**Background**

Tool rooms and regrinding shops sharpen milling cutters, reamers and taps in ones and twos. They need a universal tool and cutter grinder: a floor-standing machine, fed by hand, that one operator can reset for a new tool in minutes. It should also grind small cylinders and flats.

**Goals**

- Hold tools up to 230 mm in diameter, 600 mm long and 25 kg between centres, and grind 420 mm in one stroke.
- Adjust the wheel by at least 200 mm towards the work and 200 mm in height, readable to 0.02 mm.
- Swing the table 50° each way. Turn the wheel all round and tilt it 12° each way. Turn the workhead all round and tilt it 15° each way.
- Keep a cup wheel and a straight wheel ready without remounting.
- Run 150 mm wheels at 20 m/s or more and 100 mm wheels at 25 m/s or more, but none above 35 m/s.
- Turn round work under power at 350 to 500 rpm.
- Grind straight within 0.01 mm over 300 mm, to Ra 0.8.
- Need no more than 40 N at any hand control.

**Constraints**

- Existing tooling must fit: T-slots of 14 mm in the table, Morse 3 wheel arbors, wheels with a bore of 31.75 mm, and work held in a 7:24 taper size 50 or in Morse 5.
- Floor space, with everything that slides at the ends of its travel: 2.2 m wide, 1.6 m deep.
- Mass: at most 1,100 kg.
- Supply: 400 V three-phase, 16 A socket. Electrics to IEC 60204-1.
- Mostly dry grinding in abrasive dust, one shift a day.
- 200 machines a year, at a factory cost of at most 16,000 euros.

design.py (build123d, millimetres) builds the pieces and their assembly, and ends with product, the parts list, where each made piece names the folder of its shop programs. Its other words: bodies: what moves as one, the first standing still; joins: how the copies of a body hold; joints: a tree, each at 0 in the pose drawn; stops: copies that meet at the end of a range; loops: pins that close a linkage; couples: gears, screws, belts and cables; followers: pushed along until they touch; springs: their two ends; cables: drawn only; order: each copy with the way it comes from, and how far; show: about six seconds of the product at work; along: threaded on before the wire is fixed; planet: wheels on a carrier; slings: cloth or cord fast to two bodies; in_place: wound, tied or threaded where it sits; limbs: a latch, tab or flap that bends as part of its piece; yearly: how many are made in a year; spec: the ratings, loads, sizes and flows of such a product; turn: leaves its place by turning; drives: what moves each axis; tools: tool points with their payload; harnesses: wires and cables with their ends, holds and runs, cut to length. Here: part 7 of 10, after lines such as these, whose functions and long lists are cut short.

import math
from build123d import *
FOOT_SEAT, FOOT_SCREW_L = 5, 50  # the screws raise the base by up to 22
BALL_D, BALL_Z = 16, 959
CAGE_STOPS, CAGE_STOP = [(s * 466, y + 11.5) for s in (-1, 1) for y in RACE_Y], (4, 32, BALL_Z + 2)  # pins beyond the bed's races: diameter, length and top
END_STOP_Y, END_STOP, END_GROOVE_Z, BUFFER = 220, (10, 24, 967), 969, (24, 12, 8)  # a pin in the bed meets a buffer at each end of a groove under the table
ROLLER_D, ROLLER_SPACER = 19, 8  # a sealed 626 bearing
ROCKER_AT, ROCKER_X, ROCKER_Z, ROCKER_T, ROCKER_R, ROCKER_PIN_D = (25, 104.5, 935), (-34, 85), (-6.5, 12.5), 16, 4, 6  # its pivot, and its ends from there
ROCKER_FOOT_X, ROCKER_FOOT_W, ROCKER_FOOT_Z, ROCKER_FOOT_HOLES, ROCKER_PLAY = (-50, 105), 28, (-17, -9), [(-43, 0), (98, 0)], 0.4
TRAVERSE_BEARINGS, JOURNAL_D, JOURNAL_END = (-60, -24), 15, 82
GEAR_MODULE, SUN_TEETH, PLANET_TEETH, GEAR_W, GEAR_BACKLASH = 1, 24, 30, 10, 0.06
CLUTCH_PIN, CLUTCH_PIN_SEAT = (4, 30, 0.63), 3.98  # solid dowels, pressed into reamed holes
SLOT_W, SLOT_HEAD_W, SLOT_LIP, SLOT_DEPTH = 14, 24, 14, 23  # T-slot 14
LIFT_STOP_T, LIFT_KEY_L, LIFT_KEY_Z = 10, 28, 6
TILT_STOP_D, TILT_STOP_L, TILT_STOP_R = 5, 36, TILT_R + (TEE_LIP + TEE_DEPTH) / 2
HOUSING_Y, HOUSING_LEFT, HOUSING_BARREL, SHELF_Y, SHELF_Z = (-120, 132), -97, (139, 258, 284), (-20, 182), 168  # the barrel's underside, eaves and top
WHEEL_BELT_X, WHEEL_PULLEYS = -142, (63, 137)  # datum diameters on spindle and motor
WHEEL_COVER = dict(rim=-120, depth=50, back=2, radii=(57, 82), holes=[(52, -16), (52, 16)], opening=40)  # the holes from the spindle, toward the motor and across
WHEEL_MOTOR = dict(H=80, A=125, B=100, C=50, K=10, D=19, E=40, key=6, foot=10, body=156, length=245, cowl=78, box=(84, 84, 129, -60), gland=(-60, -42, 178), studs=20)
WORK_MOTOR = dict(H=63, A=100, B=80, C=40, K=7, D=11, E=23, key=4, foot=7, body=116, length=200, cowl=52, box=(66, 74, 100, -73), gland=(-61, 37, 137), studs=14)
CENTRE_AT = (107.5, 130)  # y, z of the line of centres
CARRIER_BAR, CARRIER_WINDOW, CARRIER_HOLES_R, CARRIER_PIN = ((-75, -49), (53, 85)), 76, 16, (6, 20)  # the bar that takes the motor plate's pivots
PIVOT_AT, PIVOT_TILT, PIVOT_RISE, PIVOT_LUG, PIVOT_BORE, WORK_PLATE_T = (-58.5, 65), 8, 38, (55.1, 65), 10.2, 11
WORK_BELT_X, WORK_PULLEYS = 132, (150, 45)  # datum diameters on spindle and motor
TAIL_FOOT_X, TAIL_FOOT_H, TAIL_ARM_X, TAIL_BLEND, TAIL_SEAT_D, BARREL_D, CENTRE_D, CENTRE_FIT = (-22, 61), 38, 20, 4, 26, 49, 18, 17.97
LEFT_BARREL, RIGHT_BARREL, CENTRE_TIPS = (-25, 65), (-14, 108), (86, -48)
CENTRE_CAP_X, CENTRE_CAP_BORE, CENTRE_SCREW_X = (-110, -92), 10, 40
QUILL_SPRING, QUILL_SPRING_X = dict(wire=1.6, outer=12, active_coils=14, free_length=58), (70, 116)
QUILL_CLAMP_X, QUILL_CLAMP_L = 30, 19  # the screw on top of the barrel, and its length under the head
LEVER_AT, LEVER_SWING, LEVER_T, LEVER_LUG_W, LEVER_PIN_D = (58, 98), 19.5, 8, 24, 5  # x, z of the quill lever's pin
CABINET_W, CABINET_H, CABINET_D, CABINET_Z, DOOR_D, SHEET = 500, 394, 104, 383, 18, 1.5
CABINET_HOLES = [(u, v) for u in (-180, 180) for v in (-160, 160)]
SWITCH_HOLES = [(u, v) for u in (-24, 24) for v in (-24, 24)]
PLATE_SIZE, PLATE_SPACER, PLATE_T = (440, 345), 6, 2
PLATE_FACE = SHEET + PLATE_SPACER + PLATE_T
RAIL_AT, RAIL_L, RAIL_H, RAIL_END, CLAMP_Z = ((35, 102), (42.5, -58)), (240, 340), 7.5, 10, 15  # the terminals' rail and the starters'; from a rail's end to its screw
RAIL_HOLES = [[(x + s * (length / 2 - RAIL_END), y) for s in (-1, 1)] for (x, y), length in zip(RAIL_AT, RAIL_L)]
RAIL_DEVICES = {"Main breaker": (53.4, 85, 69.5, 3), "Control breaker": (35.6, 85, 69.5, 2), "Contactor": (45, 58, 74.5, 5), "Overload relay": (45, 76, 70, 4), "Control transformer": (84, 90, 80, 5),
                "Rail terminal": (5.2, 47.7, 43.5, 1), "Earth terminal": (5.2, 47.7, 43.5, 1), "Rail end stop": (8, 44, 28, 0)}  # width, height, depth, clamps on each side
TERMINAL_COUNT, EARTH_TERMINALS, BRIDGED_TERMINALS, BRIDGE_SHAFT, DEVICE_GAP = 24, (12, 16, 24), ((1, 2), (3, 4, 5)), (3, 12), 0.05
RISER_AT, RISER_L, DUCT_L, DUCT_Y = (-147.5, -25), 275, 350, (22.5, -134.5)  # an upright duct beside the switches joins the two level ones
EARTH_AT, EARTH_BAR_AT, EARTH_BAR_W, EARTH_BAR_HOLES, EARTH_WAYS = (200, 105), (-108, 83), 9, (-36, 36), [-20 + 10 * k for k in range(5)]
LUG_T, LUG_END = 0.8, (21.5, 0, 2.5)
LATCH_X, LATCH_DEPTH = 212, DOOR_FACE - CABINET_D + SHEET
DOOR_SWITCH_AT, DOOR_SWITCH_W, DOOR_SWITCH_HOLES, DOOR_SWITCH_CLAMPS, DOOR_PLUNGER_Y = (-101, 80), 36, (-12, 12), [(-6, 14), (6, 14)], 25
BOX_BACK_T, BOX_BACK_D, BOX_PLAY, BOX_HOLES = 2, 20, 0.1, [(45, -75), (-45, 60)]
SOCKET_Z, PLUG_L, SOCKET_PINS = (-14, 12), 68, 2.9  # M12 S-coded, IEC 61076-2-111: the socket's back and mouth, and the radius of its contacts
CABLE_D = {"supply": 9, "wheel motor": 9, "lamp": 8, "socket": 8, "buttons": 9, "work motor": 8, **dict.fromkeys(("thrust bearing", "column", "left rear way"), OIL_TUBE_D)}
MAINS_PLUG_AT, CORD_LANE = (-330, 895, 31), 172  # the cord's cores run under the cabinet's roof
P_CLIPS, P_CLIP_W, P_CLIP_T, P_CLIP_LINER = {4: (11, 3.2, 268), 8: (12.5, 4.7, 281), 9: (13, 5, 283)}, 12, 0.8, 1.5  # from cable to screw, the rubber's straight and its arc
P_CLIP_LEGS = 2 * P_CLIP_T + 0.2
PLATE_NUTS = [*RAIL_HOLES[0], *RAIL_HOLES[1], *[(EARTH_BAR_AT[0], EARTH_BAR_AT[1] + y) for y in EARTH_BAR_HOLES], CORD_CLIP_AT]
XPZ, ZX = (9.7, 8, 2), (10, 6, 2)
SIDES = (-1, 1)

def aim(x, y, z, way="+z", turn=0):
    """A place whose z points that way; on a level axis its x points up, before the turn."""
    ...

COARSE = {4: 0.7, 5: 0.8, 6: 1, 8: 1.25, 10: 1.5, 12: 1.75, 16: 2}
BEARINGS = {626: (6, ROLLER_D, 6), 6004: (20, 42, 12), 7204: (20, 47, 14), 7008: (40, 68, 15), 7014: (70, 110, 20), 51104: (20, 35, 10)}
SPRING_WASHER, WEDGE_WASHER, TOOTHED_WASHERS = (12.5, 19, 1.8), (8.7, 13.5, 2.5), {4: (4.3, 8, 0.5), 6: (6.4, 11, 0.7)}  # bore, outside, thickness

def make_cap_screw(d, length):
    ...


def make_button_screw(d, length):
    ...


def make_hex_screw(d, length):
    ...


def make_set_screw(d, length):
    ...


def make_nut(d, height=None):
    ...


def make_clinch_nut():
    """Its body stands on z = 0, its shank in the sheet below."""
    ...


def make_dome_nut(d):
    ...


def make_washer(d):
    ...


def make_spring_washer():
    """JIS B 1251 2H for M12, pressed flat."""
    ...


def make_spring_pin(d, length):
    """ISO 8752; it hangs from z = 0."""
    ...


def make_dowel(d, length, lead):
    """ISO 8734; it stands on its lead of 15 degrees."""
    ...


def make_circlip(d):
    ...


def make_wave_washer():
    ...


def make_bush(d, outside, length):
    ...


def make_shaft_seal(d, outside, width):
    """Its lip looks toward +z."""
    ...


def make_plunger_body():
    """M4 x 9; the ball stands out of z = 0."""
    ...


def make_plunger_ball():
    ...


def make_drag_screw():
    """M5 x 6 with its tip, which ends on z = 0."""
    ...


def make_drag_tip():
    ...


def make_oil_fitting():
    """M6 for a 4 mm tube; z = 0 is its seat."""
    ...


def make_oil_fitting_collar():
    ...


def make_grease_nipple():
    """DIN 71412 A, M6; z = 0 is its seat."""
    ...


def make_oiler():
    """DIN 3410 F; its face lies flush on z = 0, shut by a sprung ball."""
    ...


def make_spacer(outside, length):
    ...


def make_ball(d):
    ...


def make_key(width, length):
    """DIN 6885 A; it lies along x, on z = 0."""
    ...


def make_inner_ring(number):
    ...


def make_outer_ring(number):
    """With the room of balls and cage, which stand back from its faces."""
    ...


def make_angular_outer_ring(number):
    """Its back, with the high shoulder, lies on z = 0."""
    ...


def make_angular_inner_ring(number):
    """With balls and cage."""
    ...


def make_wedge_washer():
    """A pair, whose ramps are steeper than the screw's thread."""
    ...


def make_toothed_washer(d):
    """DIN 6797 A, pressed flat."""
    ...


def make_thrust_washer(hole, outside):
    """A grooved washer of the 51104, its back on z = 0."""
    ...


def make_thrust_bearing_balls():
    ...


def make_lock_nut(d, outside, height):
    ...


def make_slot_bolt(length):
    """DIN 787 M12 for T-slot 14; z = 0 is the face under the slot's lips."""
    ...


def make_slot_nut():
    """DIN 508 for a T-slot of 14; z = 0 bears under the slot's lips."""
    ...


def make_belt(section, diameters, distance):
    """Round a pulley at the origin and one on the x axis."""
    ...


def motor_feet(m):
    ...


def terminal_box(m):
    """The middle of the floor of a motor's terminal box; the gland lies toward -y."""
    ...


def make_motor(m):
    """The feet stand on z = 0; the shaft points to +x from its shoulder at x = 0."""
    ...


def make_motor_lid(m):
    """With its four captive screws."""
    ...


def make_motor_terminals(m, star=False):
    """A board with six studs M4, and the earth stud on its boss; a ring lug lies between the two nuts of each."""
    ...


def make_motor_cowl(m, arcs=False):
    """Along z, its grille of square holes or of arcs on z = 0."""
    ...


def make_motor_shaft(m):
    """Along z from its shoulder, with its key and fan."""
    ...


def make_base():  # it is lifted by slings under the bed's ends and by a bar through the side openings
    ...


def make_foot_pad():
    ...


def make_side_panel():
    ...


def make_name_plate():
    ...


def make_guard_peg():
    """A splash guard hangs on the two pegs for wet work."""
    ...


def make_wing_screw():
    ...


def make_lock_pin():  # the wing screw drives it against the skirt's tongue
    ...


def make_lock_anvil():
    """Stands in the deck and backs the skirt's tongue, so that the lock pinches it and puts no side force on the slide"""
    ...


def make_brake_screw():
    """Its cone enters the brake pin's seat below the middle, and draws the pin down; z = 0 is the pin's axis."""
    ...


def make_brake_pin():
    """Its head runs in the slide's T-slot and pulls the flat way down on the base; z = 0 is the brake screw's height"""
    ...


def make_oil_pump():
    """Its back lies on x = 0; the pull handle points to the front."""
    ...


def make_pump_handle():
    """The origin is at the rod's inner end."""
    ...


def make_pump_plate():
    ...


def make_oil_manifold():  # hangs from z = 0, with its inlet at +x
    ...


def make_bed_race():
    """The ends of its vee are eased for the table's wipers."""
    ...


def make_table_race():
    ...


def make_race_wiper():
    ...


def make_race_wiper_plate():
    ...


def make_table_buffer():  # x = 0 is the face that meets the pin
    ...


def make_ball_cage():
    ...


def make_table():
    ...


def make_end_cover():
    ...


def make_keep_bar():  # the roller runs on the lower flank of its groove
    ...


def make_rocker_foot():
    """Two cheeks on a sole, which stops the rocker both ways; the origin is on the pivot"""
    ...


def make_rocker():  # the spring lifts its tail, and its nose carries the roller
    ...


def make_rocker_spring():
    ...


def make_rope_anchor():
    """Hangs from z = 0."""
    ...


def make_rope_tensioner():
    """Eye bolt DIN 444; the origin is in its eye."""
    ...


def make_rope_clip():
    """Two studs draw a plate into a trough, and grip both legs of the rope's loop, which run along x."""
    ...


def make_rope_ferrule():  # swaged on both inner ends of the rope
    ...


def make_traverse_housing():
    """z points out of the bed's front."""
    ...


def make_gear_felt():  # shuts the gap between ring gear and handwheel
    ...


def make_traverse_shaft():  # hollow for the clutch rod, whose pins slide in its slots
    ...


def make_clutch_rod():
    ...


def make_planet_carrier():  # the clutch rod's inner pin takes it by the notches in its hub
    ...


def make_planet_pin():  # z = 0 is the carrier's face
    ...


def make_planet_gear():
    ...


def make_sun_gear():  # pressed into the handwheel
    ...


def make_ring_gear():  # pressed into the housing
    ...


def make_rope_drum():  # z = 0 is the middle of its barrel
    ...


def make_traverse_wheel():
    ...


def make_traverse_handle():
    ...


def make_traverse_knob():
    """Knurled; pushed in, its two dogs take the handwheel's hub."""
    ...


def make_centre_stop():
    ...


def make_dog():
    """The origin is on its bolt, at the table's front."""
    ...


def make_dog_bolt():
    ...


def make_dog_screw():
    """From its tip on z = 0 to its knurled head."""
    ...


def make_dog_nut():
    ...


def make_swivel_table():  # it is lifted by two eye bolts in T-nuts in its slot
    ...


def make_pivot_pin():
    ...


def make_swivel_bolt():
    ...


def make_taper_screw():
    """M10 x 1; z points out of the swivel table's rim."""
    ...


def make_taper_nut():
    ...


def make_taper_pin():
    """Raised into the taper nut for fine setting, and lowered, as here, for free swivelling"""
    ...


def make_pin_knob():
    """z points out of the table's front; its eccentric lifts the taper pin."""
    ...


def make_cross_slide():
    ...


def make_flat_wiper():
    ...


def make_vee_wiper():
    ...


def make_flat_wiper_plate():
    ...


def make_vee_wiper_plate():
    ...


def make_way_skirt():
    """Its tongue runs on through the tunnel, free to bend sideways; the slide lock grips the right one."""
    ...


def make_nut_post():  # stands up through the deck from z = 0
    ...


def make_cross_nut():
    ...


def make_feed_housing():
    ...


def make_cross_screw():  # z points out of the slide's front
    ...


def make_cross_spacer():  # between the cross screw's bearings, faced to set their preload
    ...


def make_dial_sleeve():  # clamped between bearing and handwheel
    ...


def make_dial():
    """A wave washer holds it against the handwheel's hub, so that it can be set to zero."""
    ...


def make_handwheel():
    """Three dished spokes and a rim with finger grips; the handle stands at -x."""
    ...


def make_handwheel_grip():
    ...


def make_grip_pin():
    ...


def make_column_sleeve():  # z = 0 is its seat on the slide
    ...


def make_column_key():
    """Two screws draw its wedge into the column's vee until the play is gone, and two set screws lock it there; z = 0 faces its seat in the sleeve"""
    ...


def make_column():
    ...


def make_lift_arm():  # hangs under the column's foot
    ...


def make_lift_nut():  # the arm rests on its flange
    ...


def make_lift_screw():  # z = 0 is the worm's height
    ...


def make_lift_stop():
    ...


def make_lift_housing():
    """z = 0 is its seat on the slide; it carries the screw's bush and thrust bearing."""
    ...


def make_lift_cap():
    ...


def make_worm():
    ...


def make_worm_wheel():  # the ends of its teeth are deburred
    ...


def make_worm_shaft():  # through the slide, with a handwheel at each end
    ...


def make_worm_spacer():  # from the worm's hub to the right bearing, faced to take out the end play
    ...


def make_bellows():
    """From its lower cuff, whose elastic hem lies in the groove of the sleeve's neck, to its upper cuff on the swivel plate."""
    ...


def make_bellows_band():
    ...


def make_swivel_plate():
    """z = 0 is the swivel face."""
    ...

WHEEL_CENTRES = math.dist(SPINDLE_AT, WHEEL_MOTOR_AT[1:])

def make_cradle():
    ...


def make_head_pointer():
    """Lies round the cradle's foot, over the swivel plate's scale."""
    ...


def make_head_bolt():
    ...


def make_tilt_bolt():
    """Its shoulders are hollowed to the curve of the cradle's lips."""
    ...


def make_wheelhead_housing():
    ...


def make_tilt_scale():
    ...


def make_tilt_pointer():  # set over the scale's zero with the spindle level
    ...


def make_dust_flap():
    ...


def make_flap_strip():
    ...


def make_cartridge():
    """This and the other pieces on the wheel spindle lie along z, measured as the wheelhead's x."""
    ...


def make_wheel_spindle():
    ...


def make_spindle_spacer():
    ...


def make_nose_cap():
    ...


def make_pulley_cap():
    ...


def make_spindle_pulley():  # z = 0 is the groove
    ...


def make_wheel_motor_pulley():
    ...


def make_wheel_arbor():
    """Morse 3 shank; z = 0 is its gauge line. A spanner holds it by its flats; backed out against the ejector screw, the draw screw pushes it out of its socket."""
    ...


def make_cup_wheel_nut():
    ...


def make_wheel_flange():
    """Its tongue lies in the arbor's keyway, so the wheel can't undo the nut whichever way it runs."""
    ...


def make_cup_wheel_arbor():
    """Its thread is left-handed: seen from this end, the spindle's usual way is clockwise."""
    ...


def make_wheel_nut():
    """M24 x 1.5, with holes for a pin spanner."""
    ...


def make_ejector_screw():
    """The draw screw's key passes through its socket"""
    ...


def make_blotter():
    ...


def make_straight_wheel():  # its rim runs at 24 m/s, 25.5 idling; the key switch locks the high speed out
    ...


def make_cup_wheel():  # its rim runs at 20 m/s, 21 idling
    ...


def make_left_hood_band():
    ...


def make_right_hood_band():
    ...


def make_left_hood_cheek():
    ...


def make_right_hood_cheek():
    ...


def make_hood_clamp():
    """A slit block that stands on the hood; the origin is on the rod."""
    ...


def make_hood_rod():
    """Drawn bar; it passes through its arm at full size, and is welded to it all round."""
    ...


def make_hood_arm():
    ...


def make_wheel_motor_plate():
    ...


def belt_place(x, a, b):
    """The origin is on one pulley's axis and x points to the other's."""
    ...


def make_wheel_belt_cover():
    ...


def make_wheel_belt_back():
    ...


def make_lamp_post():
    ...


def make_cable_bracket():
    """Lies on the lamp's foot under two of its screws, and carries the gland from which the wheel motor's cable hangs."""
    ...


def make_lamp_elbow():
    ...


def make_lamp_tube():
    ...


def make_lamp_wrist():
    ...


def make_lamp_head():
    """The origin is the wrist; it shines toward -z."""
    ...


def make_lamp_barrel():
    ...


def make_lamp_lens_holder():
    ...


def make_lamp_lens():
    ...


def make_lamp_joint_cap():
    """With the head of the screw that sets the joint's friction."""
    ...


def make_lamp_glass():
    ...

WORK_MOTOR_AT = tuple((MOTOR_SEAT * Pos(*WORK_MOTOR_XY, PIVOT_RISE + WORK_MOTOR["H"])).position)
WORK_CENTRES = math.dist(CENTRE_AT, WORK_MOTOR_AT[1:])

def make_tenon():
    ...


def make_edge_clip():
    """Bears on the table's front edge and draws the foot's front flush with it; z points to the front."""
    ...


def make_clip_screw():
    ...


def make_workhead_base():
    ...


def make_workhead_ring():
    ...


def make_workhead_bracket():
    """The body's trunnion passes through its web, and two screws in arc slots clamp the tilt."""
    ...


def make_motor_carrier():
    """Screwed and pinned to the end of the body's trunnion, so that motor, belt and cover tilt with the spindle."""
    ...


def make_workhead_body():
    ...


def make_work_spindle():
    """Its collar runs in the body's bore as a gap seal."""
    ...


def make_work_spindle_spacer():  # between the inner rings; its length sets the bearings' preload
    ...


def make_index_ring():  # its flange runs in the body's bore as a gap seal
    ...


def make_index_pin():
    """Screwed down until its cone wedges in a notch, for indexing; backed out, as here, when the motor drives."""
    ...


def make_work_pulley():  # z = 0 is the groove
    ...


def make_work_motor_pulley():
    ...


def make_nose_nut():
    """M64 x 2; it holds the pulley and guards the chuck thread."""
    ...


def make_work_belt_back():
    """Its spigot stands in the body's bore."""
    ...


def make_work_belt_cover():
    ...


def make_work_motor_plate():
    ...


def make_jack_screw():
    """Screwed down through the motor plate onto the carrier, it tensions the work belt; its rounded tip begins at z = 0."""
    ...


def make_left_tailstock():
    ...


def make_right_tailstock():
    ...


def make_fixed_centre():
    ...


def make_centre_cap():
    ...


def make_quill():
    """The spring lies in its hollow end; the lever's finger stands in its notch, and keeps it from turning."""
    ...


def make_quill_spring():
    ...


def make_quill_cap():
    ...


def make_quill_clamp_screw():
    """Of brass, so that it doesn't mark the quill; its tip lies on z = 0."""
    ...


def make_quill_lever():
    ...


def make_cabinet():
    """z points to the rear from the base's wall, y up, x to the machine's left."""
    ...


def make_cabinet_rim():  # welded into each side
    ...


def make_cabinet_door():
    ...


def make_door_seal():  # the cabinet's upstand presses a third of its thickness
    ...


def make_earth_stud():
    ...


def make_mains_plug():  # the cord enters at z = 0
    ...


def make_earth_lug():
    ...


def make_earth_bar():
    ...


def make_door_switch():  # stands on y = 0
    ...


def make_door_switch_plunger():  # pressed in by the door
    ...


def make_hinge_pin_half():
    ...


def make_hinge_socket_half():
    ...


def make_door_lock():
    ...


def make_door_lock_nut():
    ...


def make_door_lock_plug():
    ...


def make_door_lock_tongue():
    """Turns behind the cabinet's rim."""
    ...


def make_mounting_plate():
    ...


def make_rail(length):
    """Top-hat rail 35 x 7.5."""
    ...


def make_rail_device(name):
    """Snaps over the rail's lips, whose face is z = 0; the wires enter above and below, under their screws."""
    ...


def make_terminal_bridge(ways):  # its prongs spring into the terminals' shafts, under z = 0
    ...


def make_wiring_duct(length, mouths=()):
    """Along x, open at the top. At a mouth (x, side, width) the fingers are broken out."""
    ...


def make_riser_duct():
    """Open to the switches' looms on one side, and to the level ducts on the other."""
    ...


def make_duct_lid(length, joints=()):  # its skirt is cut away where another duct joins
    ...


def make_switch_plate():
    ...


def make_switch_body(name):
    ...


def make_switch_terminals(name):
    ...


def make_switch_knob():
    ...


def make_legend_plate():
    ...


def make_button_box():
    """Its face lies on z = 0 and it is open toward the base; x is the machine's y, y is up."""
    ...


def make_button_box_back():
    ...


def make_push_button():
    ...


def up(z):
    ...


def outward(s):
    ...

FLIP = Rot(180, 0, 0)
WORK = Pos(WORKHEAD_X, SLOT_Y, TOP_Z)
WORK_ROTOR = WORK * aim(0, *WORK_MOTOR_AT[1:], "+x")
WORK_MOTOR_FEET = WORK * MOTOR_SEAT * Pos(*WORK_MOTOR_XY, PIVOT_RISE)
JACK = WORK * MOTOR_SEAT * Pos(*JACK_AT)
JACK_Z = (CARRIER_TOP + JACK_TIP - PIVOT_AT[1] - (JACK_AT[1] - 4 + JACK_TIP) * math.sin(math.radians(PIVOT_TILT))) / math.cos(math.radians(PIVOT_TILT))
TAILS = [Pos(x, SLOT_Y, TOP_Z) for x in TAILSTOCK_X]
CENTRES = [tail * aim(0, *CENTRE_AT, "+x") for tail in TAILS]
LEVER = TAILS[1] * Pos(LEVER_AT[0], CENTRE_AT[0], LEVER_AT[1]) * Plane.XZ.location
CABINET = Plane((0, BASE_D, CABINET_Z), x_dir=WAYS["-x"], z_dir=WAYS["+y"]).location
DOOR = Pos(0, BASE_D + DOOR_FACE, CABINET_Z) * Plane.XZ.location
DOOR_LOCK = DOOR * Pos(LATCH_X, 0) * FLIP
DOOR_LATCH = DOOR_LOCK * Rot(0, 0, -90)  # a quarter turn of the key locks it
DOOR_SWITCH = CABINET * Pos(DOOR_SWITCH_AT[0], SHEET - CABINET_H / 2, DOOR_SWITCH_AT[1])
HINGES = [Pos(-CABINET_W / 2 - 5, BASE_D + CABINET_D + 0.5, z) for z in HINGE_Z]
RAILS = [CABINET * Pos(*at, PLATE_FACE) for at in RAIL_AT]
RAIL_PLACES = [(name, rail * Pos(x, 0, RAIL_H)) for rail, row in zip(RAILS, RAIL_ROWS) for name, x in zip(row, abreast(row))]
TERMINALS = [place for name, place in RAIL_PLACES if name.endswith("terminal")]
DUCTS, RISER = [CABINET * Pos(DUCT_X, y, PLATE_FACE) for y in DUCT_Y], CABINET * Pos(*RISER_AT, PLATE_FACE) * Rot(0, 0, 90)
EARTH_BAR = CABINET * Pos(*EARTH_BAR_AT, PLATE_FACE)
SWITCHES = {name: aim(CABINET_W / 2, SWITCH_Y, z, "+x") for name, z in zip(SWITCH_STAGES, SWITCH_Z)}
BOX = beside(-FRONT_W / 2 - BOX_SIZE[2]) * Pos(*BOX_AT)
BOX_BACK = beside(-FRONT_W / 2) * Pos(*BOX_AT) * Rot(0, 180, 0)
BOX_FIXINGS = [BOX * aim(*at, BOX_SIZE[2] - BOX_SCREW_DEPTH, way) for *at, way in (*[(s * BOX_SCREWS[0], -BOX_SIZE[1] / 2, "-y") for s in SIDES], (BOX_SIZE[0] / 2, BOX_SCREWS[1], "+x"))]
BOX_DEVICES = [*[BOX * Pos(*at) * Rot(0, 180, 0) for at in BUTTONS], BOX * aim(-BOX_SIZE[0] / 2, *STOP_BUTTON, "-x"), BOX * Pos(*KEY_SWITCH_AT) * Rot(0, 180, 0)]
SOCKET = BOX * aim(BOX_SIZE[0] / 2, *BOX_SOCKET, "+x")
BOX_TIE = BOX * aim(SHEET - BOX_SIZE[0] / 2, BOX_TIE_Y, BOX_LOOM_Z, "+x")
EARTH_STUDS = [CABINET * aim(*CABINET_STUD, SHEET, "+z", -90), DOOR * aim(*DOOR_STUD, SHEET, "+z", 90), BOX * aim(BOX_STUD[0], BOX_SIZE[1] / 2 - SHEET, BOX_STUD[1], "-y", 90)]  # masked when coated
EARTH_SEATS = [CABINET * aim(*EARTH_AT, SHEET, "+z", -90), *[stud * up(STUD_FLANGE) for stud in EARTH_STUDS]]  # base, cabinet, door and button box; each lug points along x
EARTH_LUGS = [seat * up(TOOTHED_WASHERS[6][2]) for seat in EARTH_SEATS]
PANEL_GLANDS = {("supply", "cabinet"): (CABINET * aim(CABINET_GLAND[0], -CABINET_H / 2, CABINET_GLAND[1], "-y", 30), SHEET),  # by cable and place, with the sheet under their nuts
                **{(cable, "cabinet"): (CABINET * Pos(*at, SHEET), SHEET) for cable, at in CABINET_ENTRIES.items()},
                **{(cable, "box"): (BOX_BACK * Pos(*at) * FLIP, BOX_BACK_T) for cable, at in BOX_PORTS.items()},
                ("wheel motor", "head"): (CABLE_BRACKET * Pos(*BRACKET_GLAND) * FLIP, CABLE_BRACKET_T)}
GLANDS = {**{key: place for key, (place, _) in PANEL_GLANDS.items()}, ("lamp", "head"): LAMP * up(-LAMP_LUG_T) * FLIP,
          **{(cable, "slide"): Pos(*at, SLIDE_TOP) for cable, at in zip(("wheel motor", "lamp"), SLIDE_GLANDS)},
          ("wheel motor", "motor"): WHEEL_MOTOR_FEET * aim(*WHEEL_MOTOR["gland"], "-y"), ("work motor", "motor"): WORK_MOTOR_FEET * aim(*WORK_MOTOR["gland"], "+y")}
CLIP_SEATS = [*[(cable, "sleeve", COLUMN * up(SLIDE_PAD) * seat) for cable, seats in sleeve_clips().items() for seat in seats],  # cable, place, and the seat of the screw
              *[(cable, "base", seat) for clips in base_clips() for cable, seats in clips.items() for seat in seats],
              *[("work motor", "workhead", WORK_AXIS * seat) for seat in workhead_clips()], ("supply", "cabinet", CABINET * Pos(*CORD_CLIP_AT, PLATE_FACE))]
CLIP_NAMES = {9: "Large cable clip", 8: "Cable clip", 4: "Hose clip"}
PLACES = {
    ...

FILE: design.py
    "Pivot washer": [WORK * aim(s * PIVOT_LUG[1], *PIVOT_AT, outward(s)) for s in SIDES],
    "Pivot screw": [WORK * aim(s * (PIVOT_LUG[1] + 2), *PIVOT_AT, outward(s)) for s in SIDES],
    "Jack screw": [JACK * up(JACK_Z)],
    "Work motor": [WORK_MOTOR_FEET],
    "Work motor terminals": [WORK_MOTOR_FEET * terminal_box(WORK_MOTOR)],
    "Work motor lid": [WORK_MOTOR_FEET],
    "Work motor cowl": [WORK_MOTOR_FEET * aim(-WORK_MOTOR["length"], 0, WORK_MOTOR["H"], "+x")],
    "Work motor shaft": [WORK_ROTOR * up(WORK_MOTOR_AT[0])],
    "Work motor bolt": [WORK_MOTOR_FEET * Pos(*at, WORK_MOTOR["foot"]) for at in motor_feet(WORK_MOTOR)],
    "Work motor pulley": [WORK_ROTOR * up(WORK_BELT_X)],
    "Work belt": [WORK * belt_place(WORK_BELT_X, CENTRE_AT, WORK_MOTOR_AT[1:])],
    "Left tailstock": TAILS[:1],
    "Right tailstock": TAILS[1:],
    "Tailstock bolt": [tail * up(-SLOT_LIP) for tail in TAILS],
    "Tailstock nut": [tail * up(TAIL_FOOT_H) for tail in TAILS],
    "Fixed centre": CENTRES[:1],
    "Centre cap": CENTRES[:1],
    "Centre set screw": [TAILS[0] * aim(CENTRE_SCREW_X, CENTRE_AT[0] + CENTRE_FIT / 2 + 16, CENTRE_AT[1], "+y")],
    "Quill": CENTRES[1:],
    "Quill spring": [CENTRES[1] * up(QUILL_SPRING_X[0])],
    "Quill cap": [CENTRES[1] * up(RIGHT_BARREL[1])],
    "Quill clamp screw": [TAILS[1] * Pos(QUILL_CLAMP_X, CENTRE_AT[0], CENTRE_AT[1] + CENTRE_FIT / 2 + COARSE[6] / 4)],  # a quarter turn slack
    "Quill lever": [LEVER],
    "Lever pin": [LEVER * up(LEVER_LUG_W / 2)],
    # electrics
    "Cabinet": [CABINET],
    "Cabinet rim": [CABINET * Pos(s * CABINET_W / 2, 0, CABINET_D - SHEET) * Rot(0, 0, 90 * s) for s in SIDES],
    "Plate spacer": [CABINET * Pos(*at, SHEET) for at in CABINET_HOLES],
    "Mounting plate": [CABINET * up(SHEET + PLATE_SPACER)],
    "Plate nut": [CABINET * Pos(*at, SHEET + PLATE_SPACER) * FLIP for at in PLATE_NUTS],
    "Cabinet screw": [CABINET * Pos(*at, PLATE_FACE) for at in CABINET_HOLES],
    "Terminal rail": RAILS[:1],
    "Rail": RAILS[1:],
    "Rail screw": [CABINET * Pos(*at, PLATE_FACE + 1) for holes in RAIL_HOLES for at in holes],
    **{device: [place for name, place in RAIL_PLACES if name == device] for device in RAIL_DEVICES},
    **{name: [TERMINALS[numbers[0] - 1] * up(RAIL_DEVICES["Rail terminal"][2])] for name, numbers in zip(("Feed bridge", "Return bridge"), BRIDGED_TERMINALS)},
    "Wiring duct": DUCTS,
    "Duct lid": DUCTS,
    "Riser duct": [RISER],
    "Riser lid": [RISER],
    **{f"{name} switch {part}": [switch] for name, switch in SWITCHES.items() for part in ("plate", "body", "terminals", "knob")},
    "Switch screw": [switch * Pos(*at, 2.5) for switch in SWITCHES.values() for at in SWITCH_HOLES],
    "Legend plate": [switch * Pos(53, 0) for switch in SWITCHES.values()],
    "Earth bar": [EARTH_BAR],
    "Earth bar washer": [EARTH_BAR * Pos(0, y, EARTH_BAR_W) for y in EARTH_BAR_HOLES],
    "Earth bar screw": [EARTH_BAR * Pos(0, y, EARTH_BAR_W + TOOTHED_WASHERS[4][2]) for y in EARTH_BAR_HOLES],
    "Earth washer": EARTH_SEATS,
    "Earth lug": EARTH_LUGS,
    "Earth screw": [EARTH_LUGS[0] * up(LUG_T)],
    "Mains plug": [aim(*MAINS_PLUG_AT, "-x")],
    "Door switch": [DOOR_SWITCH],
    "Door switch plunger": [DOOR_SWITCH],
    "Door switch screw": [DOOR_SWITCH * aim(x, -SHEET, 0, "-y") for x in DOOR_SWITCH_HOLES],
    "Cabinet door": [DOOR],
    "Door seal": [DOOR * up(SHEET)],
    "Earth stud": EARTH_STUDS,
    "Earth nut": [lug * up(LUG_T) for lug in EARTH_LUGS[1:]],
    "Hinge pin half": HINGES,
    "Hinge socket half": HINGES,
    "Door lock": [DOOR_LOCK],
    "Door lock nut": [DOOR_LOCK * FLIP * up(SHEET)],
    "Door lock plug": [DOOR_LATCH],
    "Door lock tongue": [DOOR_LATCH],
    "Door lock screw": [DOOR_LOCK * FLIP * up(LATCH_DEPTH + 3)],
    "Button box back": [BOX_BACK],
    "Button box back screw": [BOX_BACK * Pos(*at, BOX_BACK_T) for at in BOX_HOLES],
    "Button box": [BOX],
    "Box nut": [screw * up(-SHEET - BOX_PLAY - BOX_BACK_T) * FLIP for screw in BOX_FIXINGS],
    "Button box screw": BOX_FIXINGS,
    "Start button": BOX_DEVICES[0:4:2],
    "Stop button": BOX_DEVICES[1:4:2],
    **{name: BOX_DEVICES[:4] for name in ("Button barrel", "Button nut", "Contact block")},
    **{name: BOX_DEVICES[4:5] for name in ("Emergency stop", "Emergency stop barrel", "Emergency stop nut", "Emergency stop contacts")},
    **{name: BOX_DEVICES[5:] for name in ("Key switch", "Key switch barrel", "Key switch nut", "Key switch contacts")},
    "Tie mount": [BOX_TIE],
    "Work socket": [SOCKET],
    "Work socket nut": [SOCKET * FLIP * up(SHEET)],
    "Work plug": [SOCKET * up(SOCKET_Z[1])],
    "Gland": list(GLANDS.values()),
    "Gland nut": [place * FLIP * up(sheet) for place, sheet in PANEL_GLANDS.values()],
    **{name + part: [seat * Pos(-P_CLIPS[d][0], 0) for cable, _, seat in CLIP_SEATS if CABLE_D[cable] == d] for d, name in CLIP_NAMES.items() for part in ("", " liner")},
    "Cable clip screw": [seat * up(P_CLIP_LEGS) for *_, seat in CLIP_SEATS[:-1]],
    "Cord clip screw": [CLIP_SEATS[-1][2] * up(P_CLIP_LEGS)],
}


def copies(name, piece):
    return [place * piece for place in PLACES[name]]


if __name__ == "__main__":
    assembly = Compound(children=[
        *copies("Base", make_base()),  # Base
        *copies("Foot pad", make_foot_pad()),  # Foot pad
        *copies("Levelling screw", make_hex_screw(16, FOOT_SCREW_L)),  # Levelling screw
        *copies("Levelling nut", make_nut(16, 8)),  # Levelling nut
        *copies("Side panel", make_side_panel()),  # Side panel
        *copies("Panel screw", make_button_screw(5, 10)),  # Panel screw
        *copies("Name plate", make_name_plate()),  # Name plate
        *copies("Guard peg", make_guard_peg()),  # Guard peg
        *copies("Peg screw", make_cap_screw(8, 25)),  # Peg screw
        *copies("Wing screw", make_wing_screw()),  # Wing screw
        *copies("Lock pin", make_lock_pin()),  # Lock pin
        *copies("Lock anvil", make_lock_anvil()),  # Lock anvil
        *copies("Brake screw", make_brake_screw()),  # Brake screw
        *copies("Brake pin", make_brake_pin()),  # Brake pin
        *copies("Oil pump", make_oil_pump()),  # Oil pump
        *copies("Pump plate", make_pump_plate()),  # Pump plate
        *copies("Pump handle", make_pump_handle()),  # Pump handle
        *copies("Pump screw", make_cap_screw(6, 16)),  # Pump screw
        *copies("Oil manifold", make_oil_manifold()),  # Oil manifold
        *copies("Manifold screw", make_cap_screw(5, 25)),  # Manifold screw
        *copies("Oil fitting", make_oil_fitting()),  # Oil fitting
        *copies("Oil fitting collar", make_oil_fitting_collar()),  # Oil fitting collar
        *copies("Bed race", make_bed_race()),  # Bed race
        *copies("Bed race screw", make_cap_screw(5, 16)),  # Bed race screw

        *copies("Ball cage", make_ball_cage()),  # Ball cage
        *copies("Ball", make_ball(BALL_D)),  # Ball
        *copies("Table", make_table()),  # Table
        *copies("Table race", make_table_race()),  # Table race
        *copies("Table race screw", make_cap_screw(5, 16)),  # Table race screw
        *copies("Race wiper", make_race_wiper()),  # Race wiper
        *copies("Race wiper plate", make_race_wiper_plate()),  # Race wiper plate
        *copies("Race wiper screw", make_button_screw(4, 10)),  # Race wiper screw
        *copies("Oiler", make_oiler()),  # Oiler
        *copies("Table buffer", make_table_buffer()),  # Table buffer
        *copies("Table stop pin", make_spring_pin(*END_STOP[:2])),  # Table stop pin
        *copies("Cage stop pin", make_spring_pin(*CAGE_STOP[:2])),  # Cage stop pin
        *copies("Keep bar", make_keep_bar()),  # Keep bar
        *copies("Keep bar screw", make_cap_screw(6, 60)),  # Keep bar screw
        *copies("Rocker foot", make_rocker_foot()),  # Rocker foot
        *copies("Rocker foot screw", make_cap_screw(6, 20)),  # Rocker foot screw
        *copies("Rocker", make_rocker()),  # Rocker
        *copies("Rocker pin", make_spring_pin(ROCKER_PIN_D, ROCKER_FOOT_W)),  # Rocker pin
        *copies("Rocker spring", make_rocker_spring()),  # Rocker spring
        *copies("Roller spacer", make_spacer(10, ROLLER_SPACER)),  # Roller spacer
        *copies("Roller bearing outer ring", make_outer_ring(626)),  # Roller bearing outer ring
        *copies("Roller bearing inner ring", make_inner_ring(626)),  # Roller bearing inner ring
        *copies("Roller screw", make_button_screw(6, 25)),  # Roller screw
        *copies("End cover", make_end_cover()),  # End cover
        *copies("End cover screw", make_cap_screw(6, 20)),  # End cover screw
        *copies("Rope anchor", make_rope_anchor()),  # Rope anchor
        *copies("Anchor screw", make_cap_screw(6, 60)),  # Anchor screw
        *copies("Rope tensioner", make_rope_tensioner()),  # Rope tensioner
        *copies("Tensioner nut", make_nut(10)),  # Tensioner nut
        *copies("Rope clip", make_rope_clip()),  # Rope clip
        *copies("Traverse housing", make_traverse_housing()),  # Traverse housing
        *copies("Traverse housing screw", make_cap_screw(6, 16)),  # Traverse housing screw
        *copies("Traverse bearing outer ring", make_outer_ring(6004)),  # Traverse bearing outer ring
        *copies("Traverse bearing inner ring", make_inner_ring(6004)),  # Traverse bearing inner ring
        *copies("Traverse seal", make_shaft_seal(*BEARINGS[6004][:2], 7)),  # Traverse seal
        *copies("Traverse shaft", make_traverse_shaft()),  # Traverse shaft
        *copies("Bearing circlip", make_circlip(20)),  # Bearing circlip
        *copies("Rope drum", make_rope_drum()),  # Rope drum
        *copies("Drum key", make_key(6, 25)),  # Drum key
        *copies("Drum set screw", make_set_screw(6, 8)),  # Drum set screw
        *copies("Rope ferrule", make_rope_ferrule()),  # Rope ferrule
        *copies("Ferrule screw", make_set_screw(6, 16)),  # Ferrule screw
        *copies("Clutch rod", make_clutch_rod()),  # Clutch rod
        *copies("Clutch pin", make_dowel(*CLUTCH_PIN)),  # Clutch pin
        *copies("Planet carrier", make_planet_carrier()),  # Planet carrier
        *copies("Planet pin", make_planet_pin()),  # Planet pin
        *copies("Planet bush", make_bush(8, 12, GEAR_W)),  # Planet bush
        *copies("Planet gear", make_planet_gear()),  # Planet gear
        *copies("Ring gear", make_ring_gear()),  # Ring gear
        *copies("Gear felt", make_gear_felt()),  # Gear felt
        *copies("Grease nipple", make_grease_nipple()),  # Grease nipple
        *copies("Sun gear", make_sun_gear()),  # Sun gear
        *copies("Sun circlip", make_circlip(JOURNAL_D)),  # Sun circlip
        *copies("Traverse wheel", make_traverse_wheel()),  # Traverse wheel
        *copies("Traverse handle", make_traverse_handle()),  # Traverse handle
        *copies("Traverse knob", make_traverse_knob()),  # Traverse knob
        *copies("Ball plunger body", make_plunger_body()),  # Ball plunger body
        *copies("Ball plunger ball", make_plunger_ball()),  # Ball plunger ball
        *copies("Centre stop", make_centre_stop()),  # Centre stop
        *copies("Centre stop screw", make_cap_screw(8, 25)),  # Centre stop screw
        *copies("Dog", make_dog()),  # Dog
        *copies("Dog bolt", make_dog_bolt()),  # Dog bolt
        *copies("Dog screw", make_dog_screw()),  # Dog screw
        *copies("Drag screw", make_drag_screw()),  # Drag screw
        *copies("Drag screw tip", make_drag_tip()),  # Drag screw tip
        *copies("Dog nut", make_dog_nut()),  # Dog nut
        *copies("Pivot pin", make_pivot_pin()),  # Pivot pin
        *copies("Taper pin", make_taper_pin()),  # Taper pin
        *copies("Pin knob", make_pin_knob()),  # Pin knob
        *copies("Keeper screw", make_set_screw(6, 12)),  # Keeper screw
        *copies("Swivel table", make_swivel_table()),  # Swivel table
        *copies("Swivel bolt", make_swivel_bolt()),  # Swivel bolt
        *copies("Swivel washer", make_washer(10)),  # Swivel washer
        *copies("Swivel nut", make_dome_nut(10)),  # Swivel nut
        *copies("Taper screw", make_taper_screw()),  # Taper screw
        *copies("Taper nut", make_taper_nut()),  # Taper nut
        *copies("Cross slide", make_cross_slide()),  # Cross slide
        *copies("Way skirt", make_way_skirt()),  # Way skirt
        *copies("Skirt screw", make_button_screw(5, 10)),  # Skirt screw
        *copies("Flat wiper", make_flat_wiper()),  # Flat wiper
        *copies("Vee wiper", make_vee_wiper()),  # Vee wiper
        *copies("Flat wiper plate", make_flat_wiper_plate()),  # Flat wiper plate
        *copies("Vee wiper plate", make_vee_wiper_plate()),  # Vee wiper plate
        *copies("Wiper screw", make_button_screw(4, 10)),  # Wiper screw
        *copies("Nut post", make_nut_post()),  # Nut post
        *copies("Nut post screw", make_cap_screw(8, 30)),  # Nut post screw
        *copies("Cross nut", make_cross_nut()),  # Cross nut
        *copies("Cross nut set screw", make_set_screw(8, 8)),  # Cross nut set screw
        *copies("Cross screw", make_cross_screw()),  # Cross screw
        *copies("Feed housing", make_feed_housing()),  # Feed housing
        *copies("Feed housing screw", make_cap_screw(6, 20)),  # Feed housing screw
        *copies("Feed bearing outer ring", make_angular_outer_ring(7204)),  # Feed bearing outer ring
        *copies("Feed bearing inner ring", make_angular_inner_ring(7204)),  # Feed bearing inner ring
        *copies("Cross spacer", make_cross_spacer()),  # Cross spacer
        *copies("Dial sleeve", make_dial_sleeve()),  # Dial sleeve
        *copies("Dial spring washer", make_wave_washer()),  # Dial spring washer
        *copies("Dial", make_dial()),  # Dial
        *copies("Handwheel", make_handwheel()),  # Handwheel
        *copies("Handwheel key", make_key(5, 25)),  # Handwheel key
        *copies("Handwheel washer", make_washer(12)),  # Handwheel washer
        *copies("Handwheel nut", make_dome_nut(12)),  # Handwheel nut
        *copies("Handwheel grip", make_handwheel_grip()),  # Handwheel grip
        *copies("Grip pin", make_grip_pin()),  # Grip pin
        *copies("Worm shaft", make_worm_shaft()),  # Worm shaft
        *copies("Worm", make_worm()),  # Worm
        *copies("Worm pin", make_spring_pin(5, 28)),  # Worm pin
        *copies("Worm spacer", make_worm_spacer()),  # Worm spacer
        *copies("Worm wheel", make_worm_wheel()),  # Worm wheel
        *copies("Worm wheel key", make_key(6, LIFT_KEY_L)),  # Worm wheel key
        *copies("Lift screw", make_lift_screw()),  # Lift screw
        *copies("Lift stop", make_lift_stop()),  # Lift stop
        *copies("Lift stop lock washer", make_wedge_washer()),  # Lift stop lock washer
        *copies("Lift stop screw", make_cap_screw(8, 25)),  # Lift stop screw
        *copies("Lift housing", make_lift_housing()),  # Lift housing
        *copies("Lift bush", make_bush(20.04, 26, 25)),  # Lift bush
        *copies("Thrust bearing housing washer", make_thrust_washer(21, 35)),  # Thrust bearing housing washer
        *copies("Thrust bearing balls", make_thrust_bearing_balls()),  # Thrust bearing balls
        *copies("Thrust bearing shaft washer", make_thrust_washer(20, 34.8)),  # Thrust bearing shaft washer
        *copies("Lift lock nut", make_lock_nut(20, 32, 10)),  # Lift lock nut
        *copies("Lift cap", make_lift_cap()),  # Lift cap
        *copies("Lift cap screw", make_cap_screw(5, 20)),  # Lift cap screw
        *copies("Column sleeve", make_column_sleeve()),  # Column sleeve
        *copies("Sleeve screw", make_cap_screw(8, 25)),  # Sleeve screw
        *copies("Column key", make_column_key()),  # Column key
        *copies("Column key screw", make_cap_screw(5, 10)),  # Column key screw
        *copies("Key set screw", make_set_screw(5, 8)),  # Key set screw
        *copies("Column", make_column()),  # Column
        *copies("Lift arm", make_lift_arm()),  # Lift arm
        *copies("Lift arm screw", make_cap_screw(10, 50)),  # Lift arm screw
        *copies("Lift nut", make_lift_nut()),  # Lift nut
        *copies("Lift nut screw", make_cap_screw(6, 25)),  # Lift nut screw
        *copies("Bellows", make_bellows()),  # Bellows
        *copies("Bellows band", make_bellows_band()),  # Bellows band
        *copies("Swivel plate", make_swivel_plate()),  # Swivel plate
        *copies("Swivel plate screw", make_cap_screw(8, 40)),  # Swivel plate screw
        *copies("Cradle", make_cradle()),  # Cradle
        *copies("Head pointer", make_head_pointer()),  # Head pointer
        *copies("Head bolt", make_head_bolt()),  # Head bolt
        *copies("Head washer", make_washer(10)),  # Head washer
        *copies("Head nut", make_nut(10)),  # Head nut
        *copies("Wheelhead housing", make_wheelhead_housing()),  # Wheelhead housing
        *copies("Tilt bolt", make_tilt_bolt()),  # Tilt bolt
        *copies("Tilt stop", make_spring_pin(TILT_STOP_D, TILT_STOP_L)),  # Tilt stop
        *copies("Tilt washer", make_washer(10)),  # Tilt washer
        *copies("Tilt nut", make_dome_nut(10)),  # Tilt nut
        *copies("Tilt scale", make_tilt_scale()),  # Tilt scale
        *copies("Tilt pointer", make_tilt_pointer()),  # Tilt pointer
        *copies("Dust flap", make_dust_flap()),  # Dust flap
        *copies("Flap strip", make_flap_strip()),  # Flap strip
        *copies("Flap screw", make_button_screw(5, 10)),  # Flap screw
        *copies("Cartridge", make_cartridge()),  # Cartridge
        *copies("Cartridge screw", make_cap_screw(5, 30)),  # Cartridge screw
        *copies("Spindle bearing outer ring", make_angular_outer_ring(7008)),  # Spindle bearing outer ring
        *copies("Spindle bearing inner ring", make_angular_inner_ring(7008)),  # Spindle bearing inner ring
        *copies("Wheel spindle", make_wheel_spindle()),  # Wheel spindle
        *copies("Spindle spacer", make_spindle_spacer()),  # Spindle spacer
        *copies("Spindle lock nut", make_lock_nut(40, 58, 14)),  # Spindle lock nut
        *copies("Nose cap", make_nose_cap()),  # Nose cap
        *copies("Pulley cap", make_pulley_cap()),  # Pulley cap
        *copies("Bearing cap screw", make_cap_screw(4, 16)),  # Bearing cap screw
        *copies("Spindle pulley", make_spindle_pulley()),  # Spindle pulley
        *copies("Spindle pulley key", make_key(6, 20)),  # Spindle pulley key
        *copies("Pulley set screw", make_set_screw(6, 10)),  # Pulley set screw
        *copies("Cup wheel arbor", make_cup_wheel_arbor()),  # Cup wheel arbor
        *copies("Wheel arbor", make_wheel_arbor()),  # Wheel arbor
        *copies("Draw screw lock washer", make_wedge_washer()),  # Draw screw lock washer
        *copies("Draw screw", make_cap_screw(8, 140)),  # Draw screw
        *copies("Ejector screw", make_ejector_screw()),  # Ejector screw
        *copies("Cup wheel", make_cup_wheel()),  # Cup wheel
        *copies("Straight wheel", make_straight_wheel()),  # Straight wheel
        *copies("Blotter", make_blotter()),  # Blotter
        *copies("Wheel flange", make_wheel_flange()),  # Wheel flange
        *copies("Cup wheel nut", make_cup_wheel_nut()),  # Cup wheel nut
        *copies("Wheel nut", make_wheel_nut()),  # Wheel nut
        *copies("Hood arm", make_hood_arm()),  # Hood arm
        *copies("Hood arm washer", make_washer(8)),  # Hood arm washer
        *copies("Hood arm screw", make_hex_screw(8, 25)),  # Hood arm screw
        *copies("Hood rod", make_hood_rod()),  # Hood rod
        *copies("Hood clamp", make_hood_clamp()),  # Hood clamp
        *copies("Hood clamp screw", make_cap_screw(5, 20)),  # Hood clamp screw
        *copies("Left hood band", make_left_hood_band()),  # Left hood band
        *copies("Left hood cheek", make_left_hood_cheek()),  # Left hood cheek
        *copies("Right hood band", make_right_hood_band()),  # Right hood band
        *copies("Right hood cheek", make_right_hood_cheek()),  # Right hood cheek
        *copies("Wheel motor plate", make_wheel_motor_plate()),  # Wheel motor plate
        *copies("Motor plate washer", make_washer(8)),  # Motor plate washer
        *copies("Motor plate bolt", make_hex_screw(8, 25)),  # Motor plate bolt
        *copies("Belt tension bolt", make_hex_screw(8, 50)),  # Belt tension bolt
        *copies("Belt lock nut", make_nut(8, 4)),  # Belt lock nut
        *copies("Wheel motor", make_motor(WHEEL_MOTOR)),  # Wheel motor
        *copies("Wheel motor terminals", make_motor_terminals(WHEEL_MOTOR)),  # Wheel motor terminals
        *copies("Wheel motor lid", make_motor_lid(WHEEL_MOTOR)),  # Wheel motor lid
        *copies("Wheel motor cowl", make_motor_cowl(WHEEL_MOTOR)),  # Wheel motor cowl
        *copies("Wheel motor shaft", make_motor_shaft(WHEEL_MOTOR)),  # Wheel motor shaft
        *copies("Wheel motor bolt", make_hex_screw(8, 25)),  # Wheel motor bolt
        *copies("Wheel motor pulley", make_wheel_motor_pulley()),  # Wheel motor pulley
        *copies("Wheel belt", make_belt(XPZ, WHEEL_PULLEYS, WHEEL_CENTRES)),  # Wheel belt
        *copies("Belt cover spacer", make_spacer(12, HOUSING_LEFT - WHEEL_COVER["rim"] - WHEEL_COVER["back"])),  # Belt cover spacer
        *copies("Wheel belt back", make_wheel_belt_back()),  # Wheel belt back
        *copies("Wheel belt cover", make_wheel_belt_cover()),  # Wheel belt cover
        *copies("Belt cover screw", make_cap_screw(6, 90)),  # Belt cover screw
        *copies("Lamp post", make_lamp_post()),  # Lamp post
        *copies("Cable bracket", make_cable_bracket()),  # Cable bracket
        *copies("Lamp screw", make_cap_screw(5, 16)),  # Lamp screw
        *copies("Lamp elbow", make_lamp_elbow()),  # Lamp elbow
        *copies("Lamp tube", make_lamp_tube()),  # Lamp tube
        *copies("Lamp wrist", make_lamp_wrist()),  # Lamp wrist
        *copies("Lamp head", make_lamp_head()),  # Lamp head
        *copies("Lamp barrel", make_lamp_barrel()),  # Lamp barrel
        *copies("Lamp joint cap", make_lamp_joint_cap()),  # Lamp joint cap
        *copies("Lamp lens holder", make_lamp_lens_holder()),  # Lamp lens holder
        *copies("Lamp lens", make_lamp_lens()),  # Lamp lens
        *copies("Lamp glass", make_lamp_glass()),  # Lamp glass
        *copies("Tenon", make_tenon()),  # Tenon
        *copies("Tenon screw", make_cap_screw(5, 16)),  # Tenon screw
        *copies("Edge clip", make_edge_clip()),  # Edge clip
        *copies("Clip screw", make_clip_screw()),  # Clip screw
        *copies("Workhead base", make_workhead_base()),  # Workhead base
        *copies("Workhead bolt", make_hex_screw(12, 50)),  # Workhead bolt
        *copies("Workhead washer", make_washer(12)),  # Workhead washer
        *copies("Workhead nut", make_slot_nut()),  # Workhead nut
        *copies("Workhead bracket", make_workhead_bracket()),  # Workhead bracket
        *copies("Workhead ring", make_workhead_ring()),  # Workhead ring
        *copies("Workhead swivel washer", make_spring_washer()),  # Workhead swivel washer
        *copies("Workhead swivel screw", make_cap_screw(12, 35)),  # Workhead swivel screw
        *copies("Workhead body", make_workhead_body()),  # Workhead body
        *copies("Workhead tilt washer", make_washer(10)),  # Workhead tilt washer
        *copies("Workhead tilt screw", make_hex_screw(10, 40)),  # Workhead tilt screw
        *copies("Motor carrier", make_motor_carrier()),  # Motor carrier
        *copies("Motor carrier screw", make_cap_screw(8, 25)),  # Motor carrier screw
        *copies("Motor carrier pin", make_spring_pin(*CARRIER_PIN)),  # Motor carrier pin
        *copies("Work bearing outer ring", make_angular_outer_ring(7014)),  # Work bearing outer ring
        *copies("Work bearing inner ring", make_angular_inner_ring(7014)),  # Work bearing inner ring
        *copies("Work spindle", make_work_spindle()),  # Work spindle
        *copies("Work spindle spacer", make_work_spindle_spacer()),  # Work spindle spacer
        *copies("Index ring", make_index_ring()),  # Index ring
        *copies("Index ring key", make_key(6, 16)),  # Index ring key
        *copies("Index pin", make_index_pin()),  # Index pin
        *copies("Work lock nut", make_lock_nut(70, 92, 18)),  # Work lock nut
        *copies("Work pulley", make_work_pulley()),  # Work pulley
        *copies("Work pulley key", make_key(6, 25)),  # Work pulley key
        *copies("Nose nut", make_nose_nut()),  # Nose nut
        *copies("Work belt back", make_work_belt_back()),  # Work belt back
        *copies("Work belt back screw", make_cap_screw(5, 35)),  # Work belt back screw
        *copies("Work belt cover", make_work_belt_cover()),  # Work belt cover
        *copies("Work cover screw", make_hex_screw(5, 16)),  # Work cover screw
        *copies("Work motor plate", make_work_motor_plate()),  # Work motor plate
        *copies("Pivot washer", make_washer(10)),  # Pivot washer
        *copies("Pivot screw", make_hex_screw(10, 30)),  # Pivot screw
        *copies("Jack screw", make_jack_screw()),  # Jack screw
        *copies("Work motor", make_motor(WORK_MOTOR)),  # Work motor
        *copies("Work motor terminals", make_motor_terminals(WORK_MOTOR, star=True)),  # Work motor terminals
        *copies("Work motor lid", make_motor_lid(WORK_MOTOR)),  # Work motor lid
        *copies("Work motor cowl", make_motor_cowl(WORK_MOTOR, arcs=True)),  # Work motor cowl
        *copies("Work motor shaft", make_motor_shaft(WORK_MOTOR)),  # Work motor shaft
        *copies("Work motor bolt", make_hex_screw(6, 16)),  # Work motor bolt
        *copies("Work motor pulley", make_work_motor_pulley()),  # Work motor pulley
        *copies("Work belt", make_belt(ZX, WORK_PULLEYS, WORK_CENTRES)),  # Work belt
        *copies("Left tailstock", make_left_tailstock()),  # Left tailstock
        *copies("Right tailstock", make_right_tailstock()),  # Right tailstock
        *copies("Tailstock bolt", make_slot_bolt(63)),  # Tailstock bolt
        *copies("Tailstock nut", make_dome_nut(12)),  # Tailstock nut
        *copies("Fixed centre", make_fixed_centre()),  # Fixed centre
        *copies("Centre cap", make_centre_cap()),  # Centre cap
        *copies("Centre set screw", make_set_screw(8, 16)),  # Centre set screw
        *copies("Quill", make_quill()),  # Quill
        *copies("Quill spring", make_quill_spring()),  # Quill spring
        *copies("Quill cap", make_quill_cap()),  # Quill cap
        *copies("Quill clamp screw", make_quill_clamp_screw()),  # Quill clamp screw
        *copies("Quill lever", make_quill_lever()),  # Quill lever
        *copies("Lever pin", make_spring_pin(LEVER_PIN_D, LEVER_LUG_W)),  # Lever pin
        *copies("Cabinet", make_cabinet()),  # Cabinet
        *copies("Cabinet rim", make_cabinet_rim()),  # Cabinet rim
        *copies("Plate spacer", make_spacer(14, PLATE_SPACER)),  # Plate spacer
        *copies("Mounting plate", make_mounting_plate()),  # Mounting plate
        *copies("Plate nut", make_clinch_nut()),  # Plate nut
        *copies("Cabinet screw", make_cap_screw(6, 20)),  # Cabinet screw
        *copies("Terminal rail", make_rail(RAIL_L[0])),  # Terminal rail
        *copies("Rail", make_rail(RAIL_L[1])),  # Rail
        *copies("Rail screw", make_button_screw(4, 8)),  # Rail screw
        *copies("Main breaker", make_rail_device("Main breaker")),  # Main breaker
        *copies("Control breaker", make_rail_device("Control breaker")),  # Control breaker
        *copies("Contactor", make_rail_device("Contactor")),  # Contactor
        *copies("Overload relay", make_rail_device("Overload relay")),  # Overload relay
        *copies("Control transformer", make_rail_device("Control transformer")),  # Control transformer
        *copies("Rail terminal", make_rail_device("Rail terminal")),  # Rail terminal
        *copies("Earth terminal", make_rail_device("Earth terminal")),  # Earth terminal
        *copies("Feed bridge", make_terminal_bridge(len(BRIDGED_TERMINALS[0]))),  # Feed bridge
        *copies("Return bridge", make_terminal_bridge(len(BRIDGED_TERMINALS[1]))),  # Return bridge
        *copies("Rail end stop", make_rail_device("Rail end stop")),  # Rail end stop
        *copies("Wiring duct", make_wiring_duct(DUCT_L)),  # Wiring duct
        *copies("Duct lid", make_duct_lid(DUCT_L)),  # Duct lid
        *copies("Riser duct", make_riser_duct()),  # Riser duct
        *copies("Riser lid", make_duct_lid(RISER_L, [y - RISER_AT[1] for y in DUCT_Y])),  # Riser lid
        *copies("Main switch plate", make_switch_plate()),  # Main switch plate
        *copies("Main switch body", make_switch_body("Main")),  # Main switch body
        *copies("Main switch terminals", make_switch_terminals("Main")),  # Main switch terminals
        *copies("Main switch knob", make_switch_knob()),  # Main switch knob
        *copies("Speed switch plate", make_switch_plate()),  # Speed switch plate
        *copies("Speed switch body", make_switch_body("Speed")),  # Speed switch body
        *copies("Speed switch terminals", make_switch_terminals("Speed")),  # Speed switch terminals
        *copies("Speed switch knob", make_switch_knob()),  # Speed switch knob
        *copies("Reversing switch plate", make_switch_plate()),  # Reversing switch plate
        *copies("Reversing switch body", make_switch_body("Reversing")),  # Reversing switch body
        *copies("Reversing switch terminals", make_switch_terminals("Reversing")),  # Reversing switch terminals
        *copies("Reversing switch knob", make_switch_knob()),  # Reversing switch knob
        *copies("Switch screw", make_button_screw(4, 12)),  # Switch screw
        *copies("Legend plate", make_legend_plate()),  # Legend plate
        *copies("Earth bar", make_earth_bar()),  # Earth bar
        *copies("Earth bar washer", make_toothed_washer(4)),  # Earth bar washer
        *copies("Earth bar screw", make_button_screw(4, 16)),  # Earth bar screw
        *copies("Earth washer", make_toothed_washer(6)),  # Earth washer
        *copies("Earth lug", make_earth_lug()),  # Earth lug
        *copies("Earth screw", make_hex_screw(6, 16)),  # Earth screw
        *copies("Mains plug", make_mains_plug()),  # Mains plug
        *copies("Door switch", make_door_switch()),  # Door switch
        *copies("Door switch plunger", make_door_switch_plunger()),  # Door switch plunger
        *copies("Door switch screw", make_button_screw(4, 8)),  # Door switch screw
        *copies("Cabinet door", make_cabinet_door()),  # Cabinet door
        *copies("Door seal", make_door_seal()),  # Door seal
        *copies("Earth stud", make_earth_stud()),  # Earth stud
        *copies("Earth nut", make_nut(6)),  # Earth nut
        *copies("Hinge pin half", make_hinge_pin_half()),  # Hinge pin half
        *copies("Hinge socket half", make_hinge_socket_half()),  # Hinge socket half
        *copies("Door lock", make_door_lock()),  # Door lock
        *copies("Door lock nut", make_door_lock_nut()),  # Door lock nut
        *copies("Door lock plug", make_door_lock_plug()),  # Door lock plug
        *copies("Door lock tongue", make_door_lock_tongue()),  # Door lock tongue
        *copies("Door lock screw", make_button_screw(4, 8)),  # Door lock screw
        *copies("Button box back", make_button_box_back()),  # Button box back
        *copies("Button box back screw", make_cap_screw(6, 12)),  # Button box back screw
        *copies("Button box", make_button_box()),  # Button box
        *copies("Box nut", make_clinch_nut()),  # Box nut
        *copies("Button box screw", make_button_screw(4, 6)),  # Button box screw
        *copies("Start button", make_push_button()),  # Start button
        *copies("Stop button", make_push_button()),  # Stop button
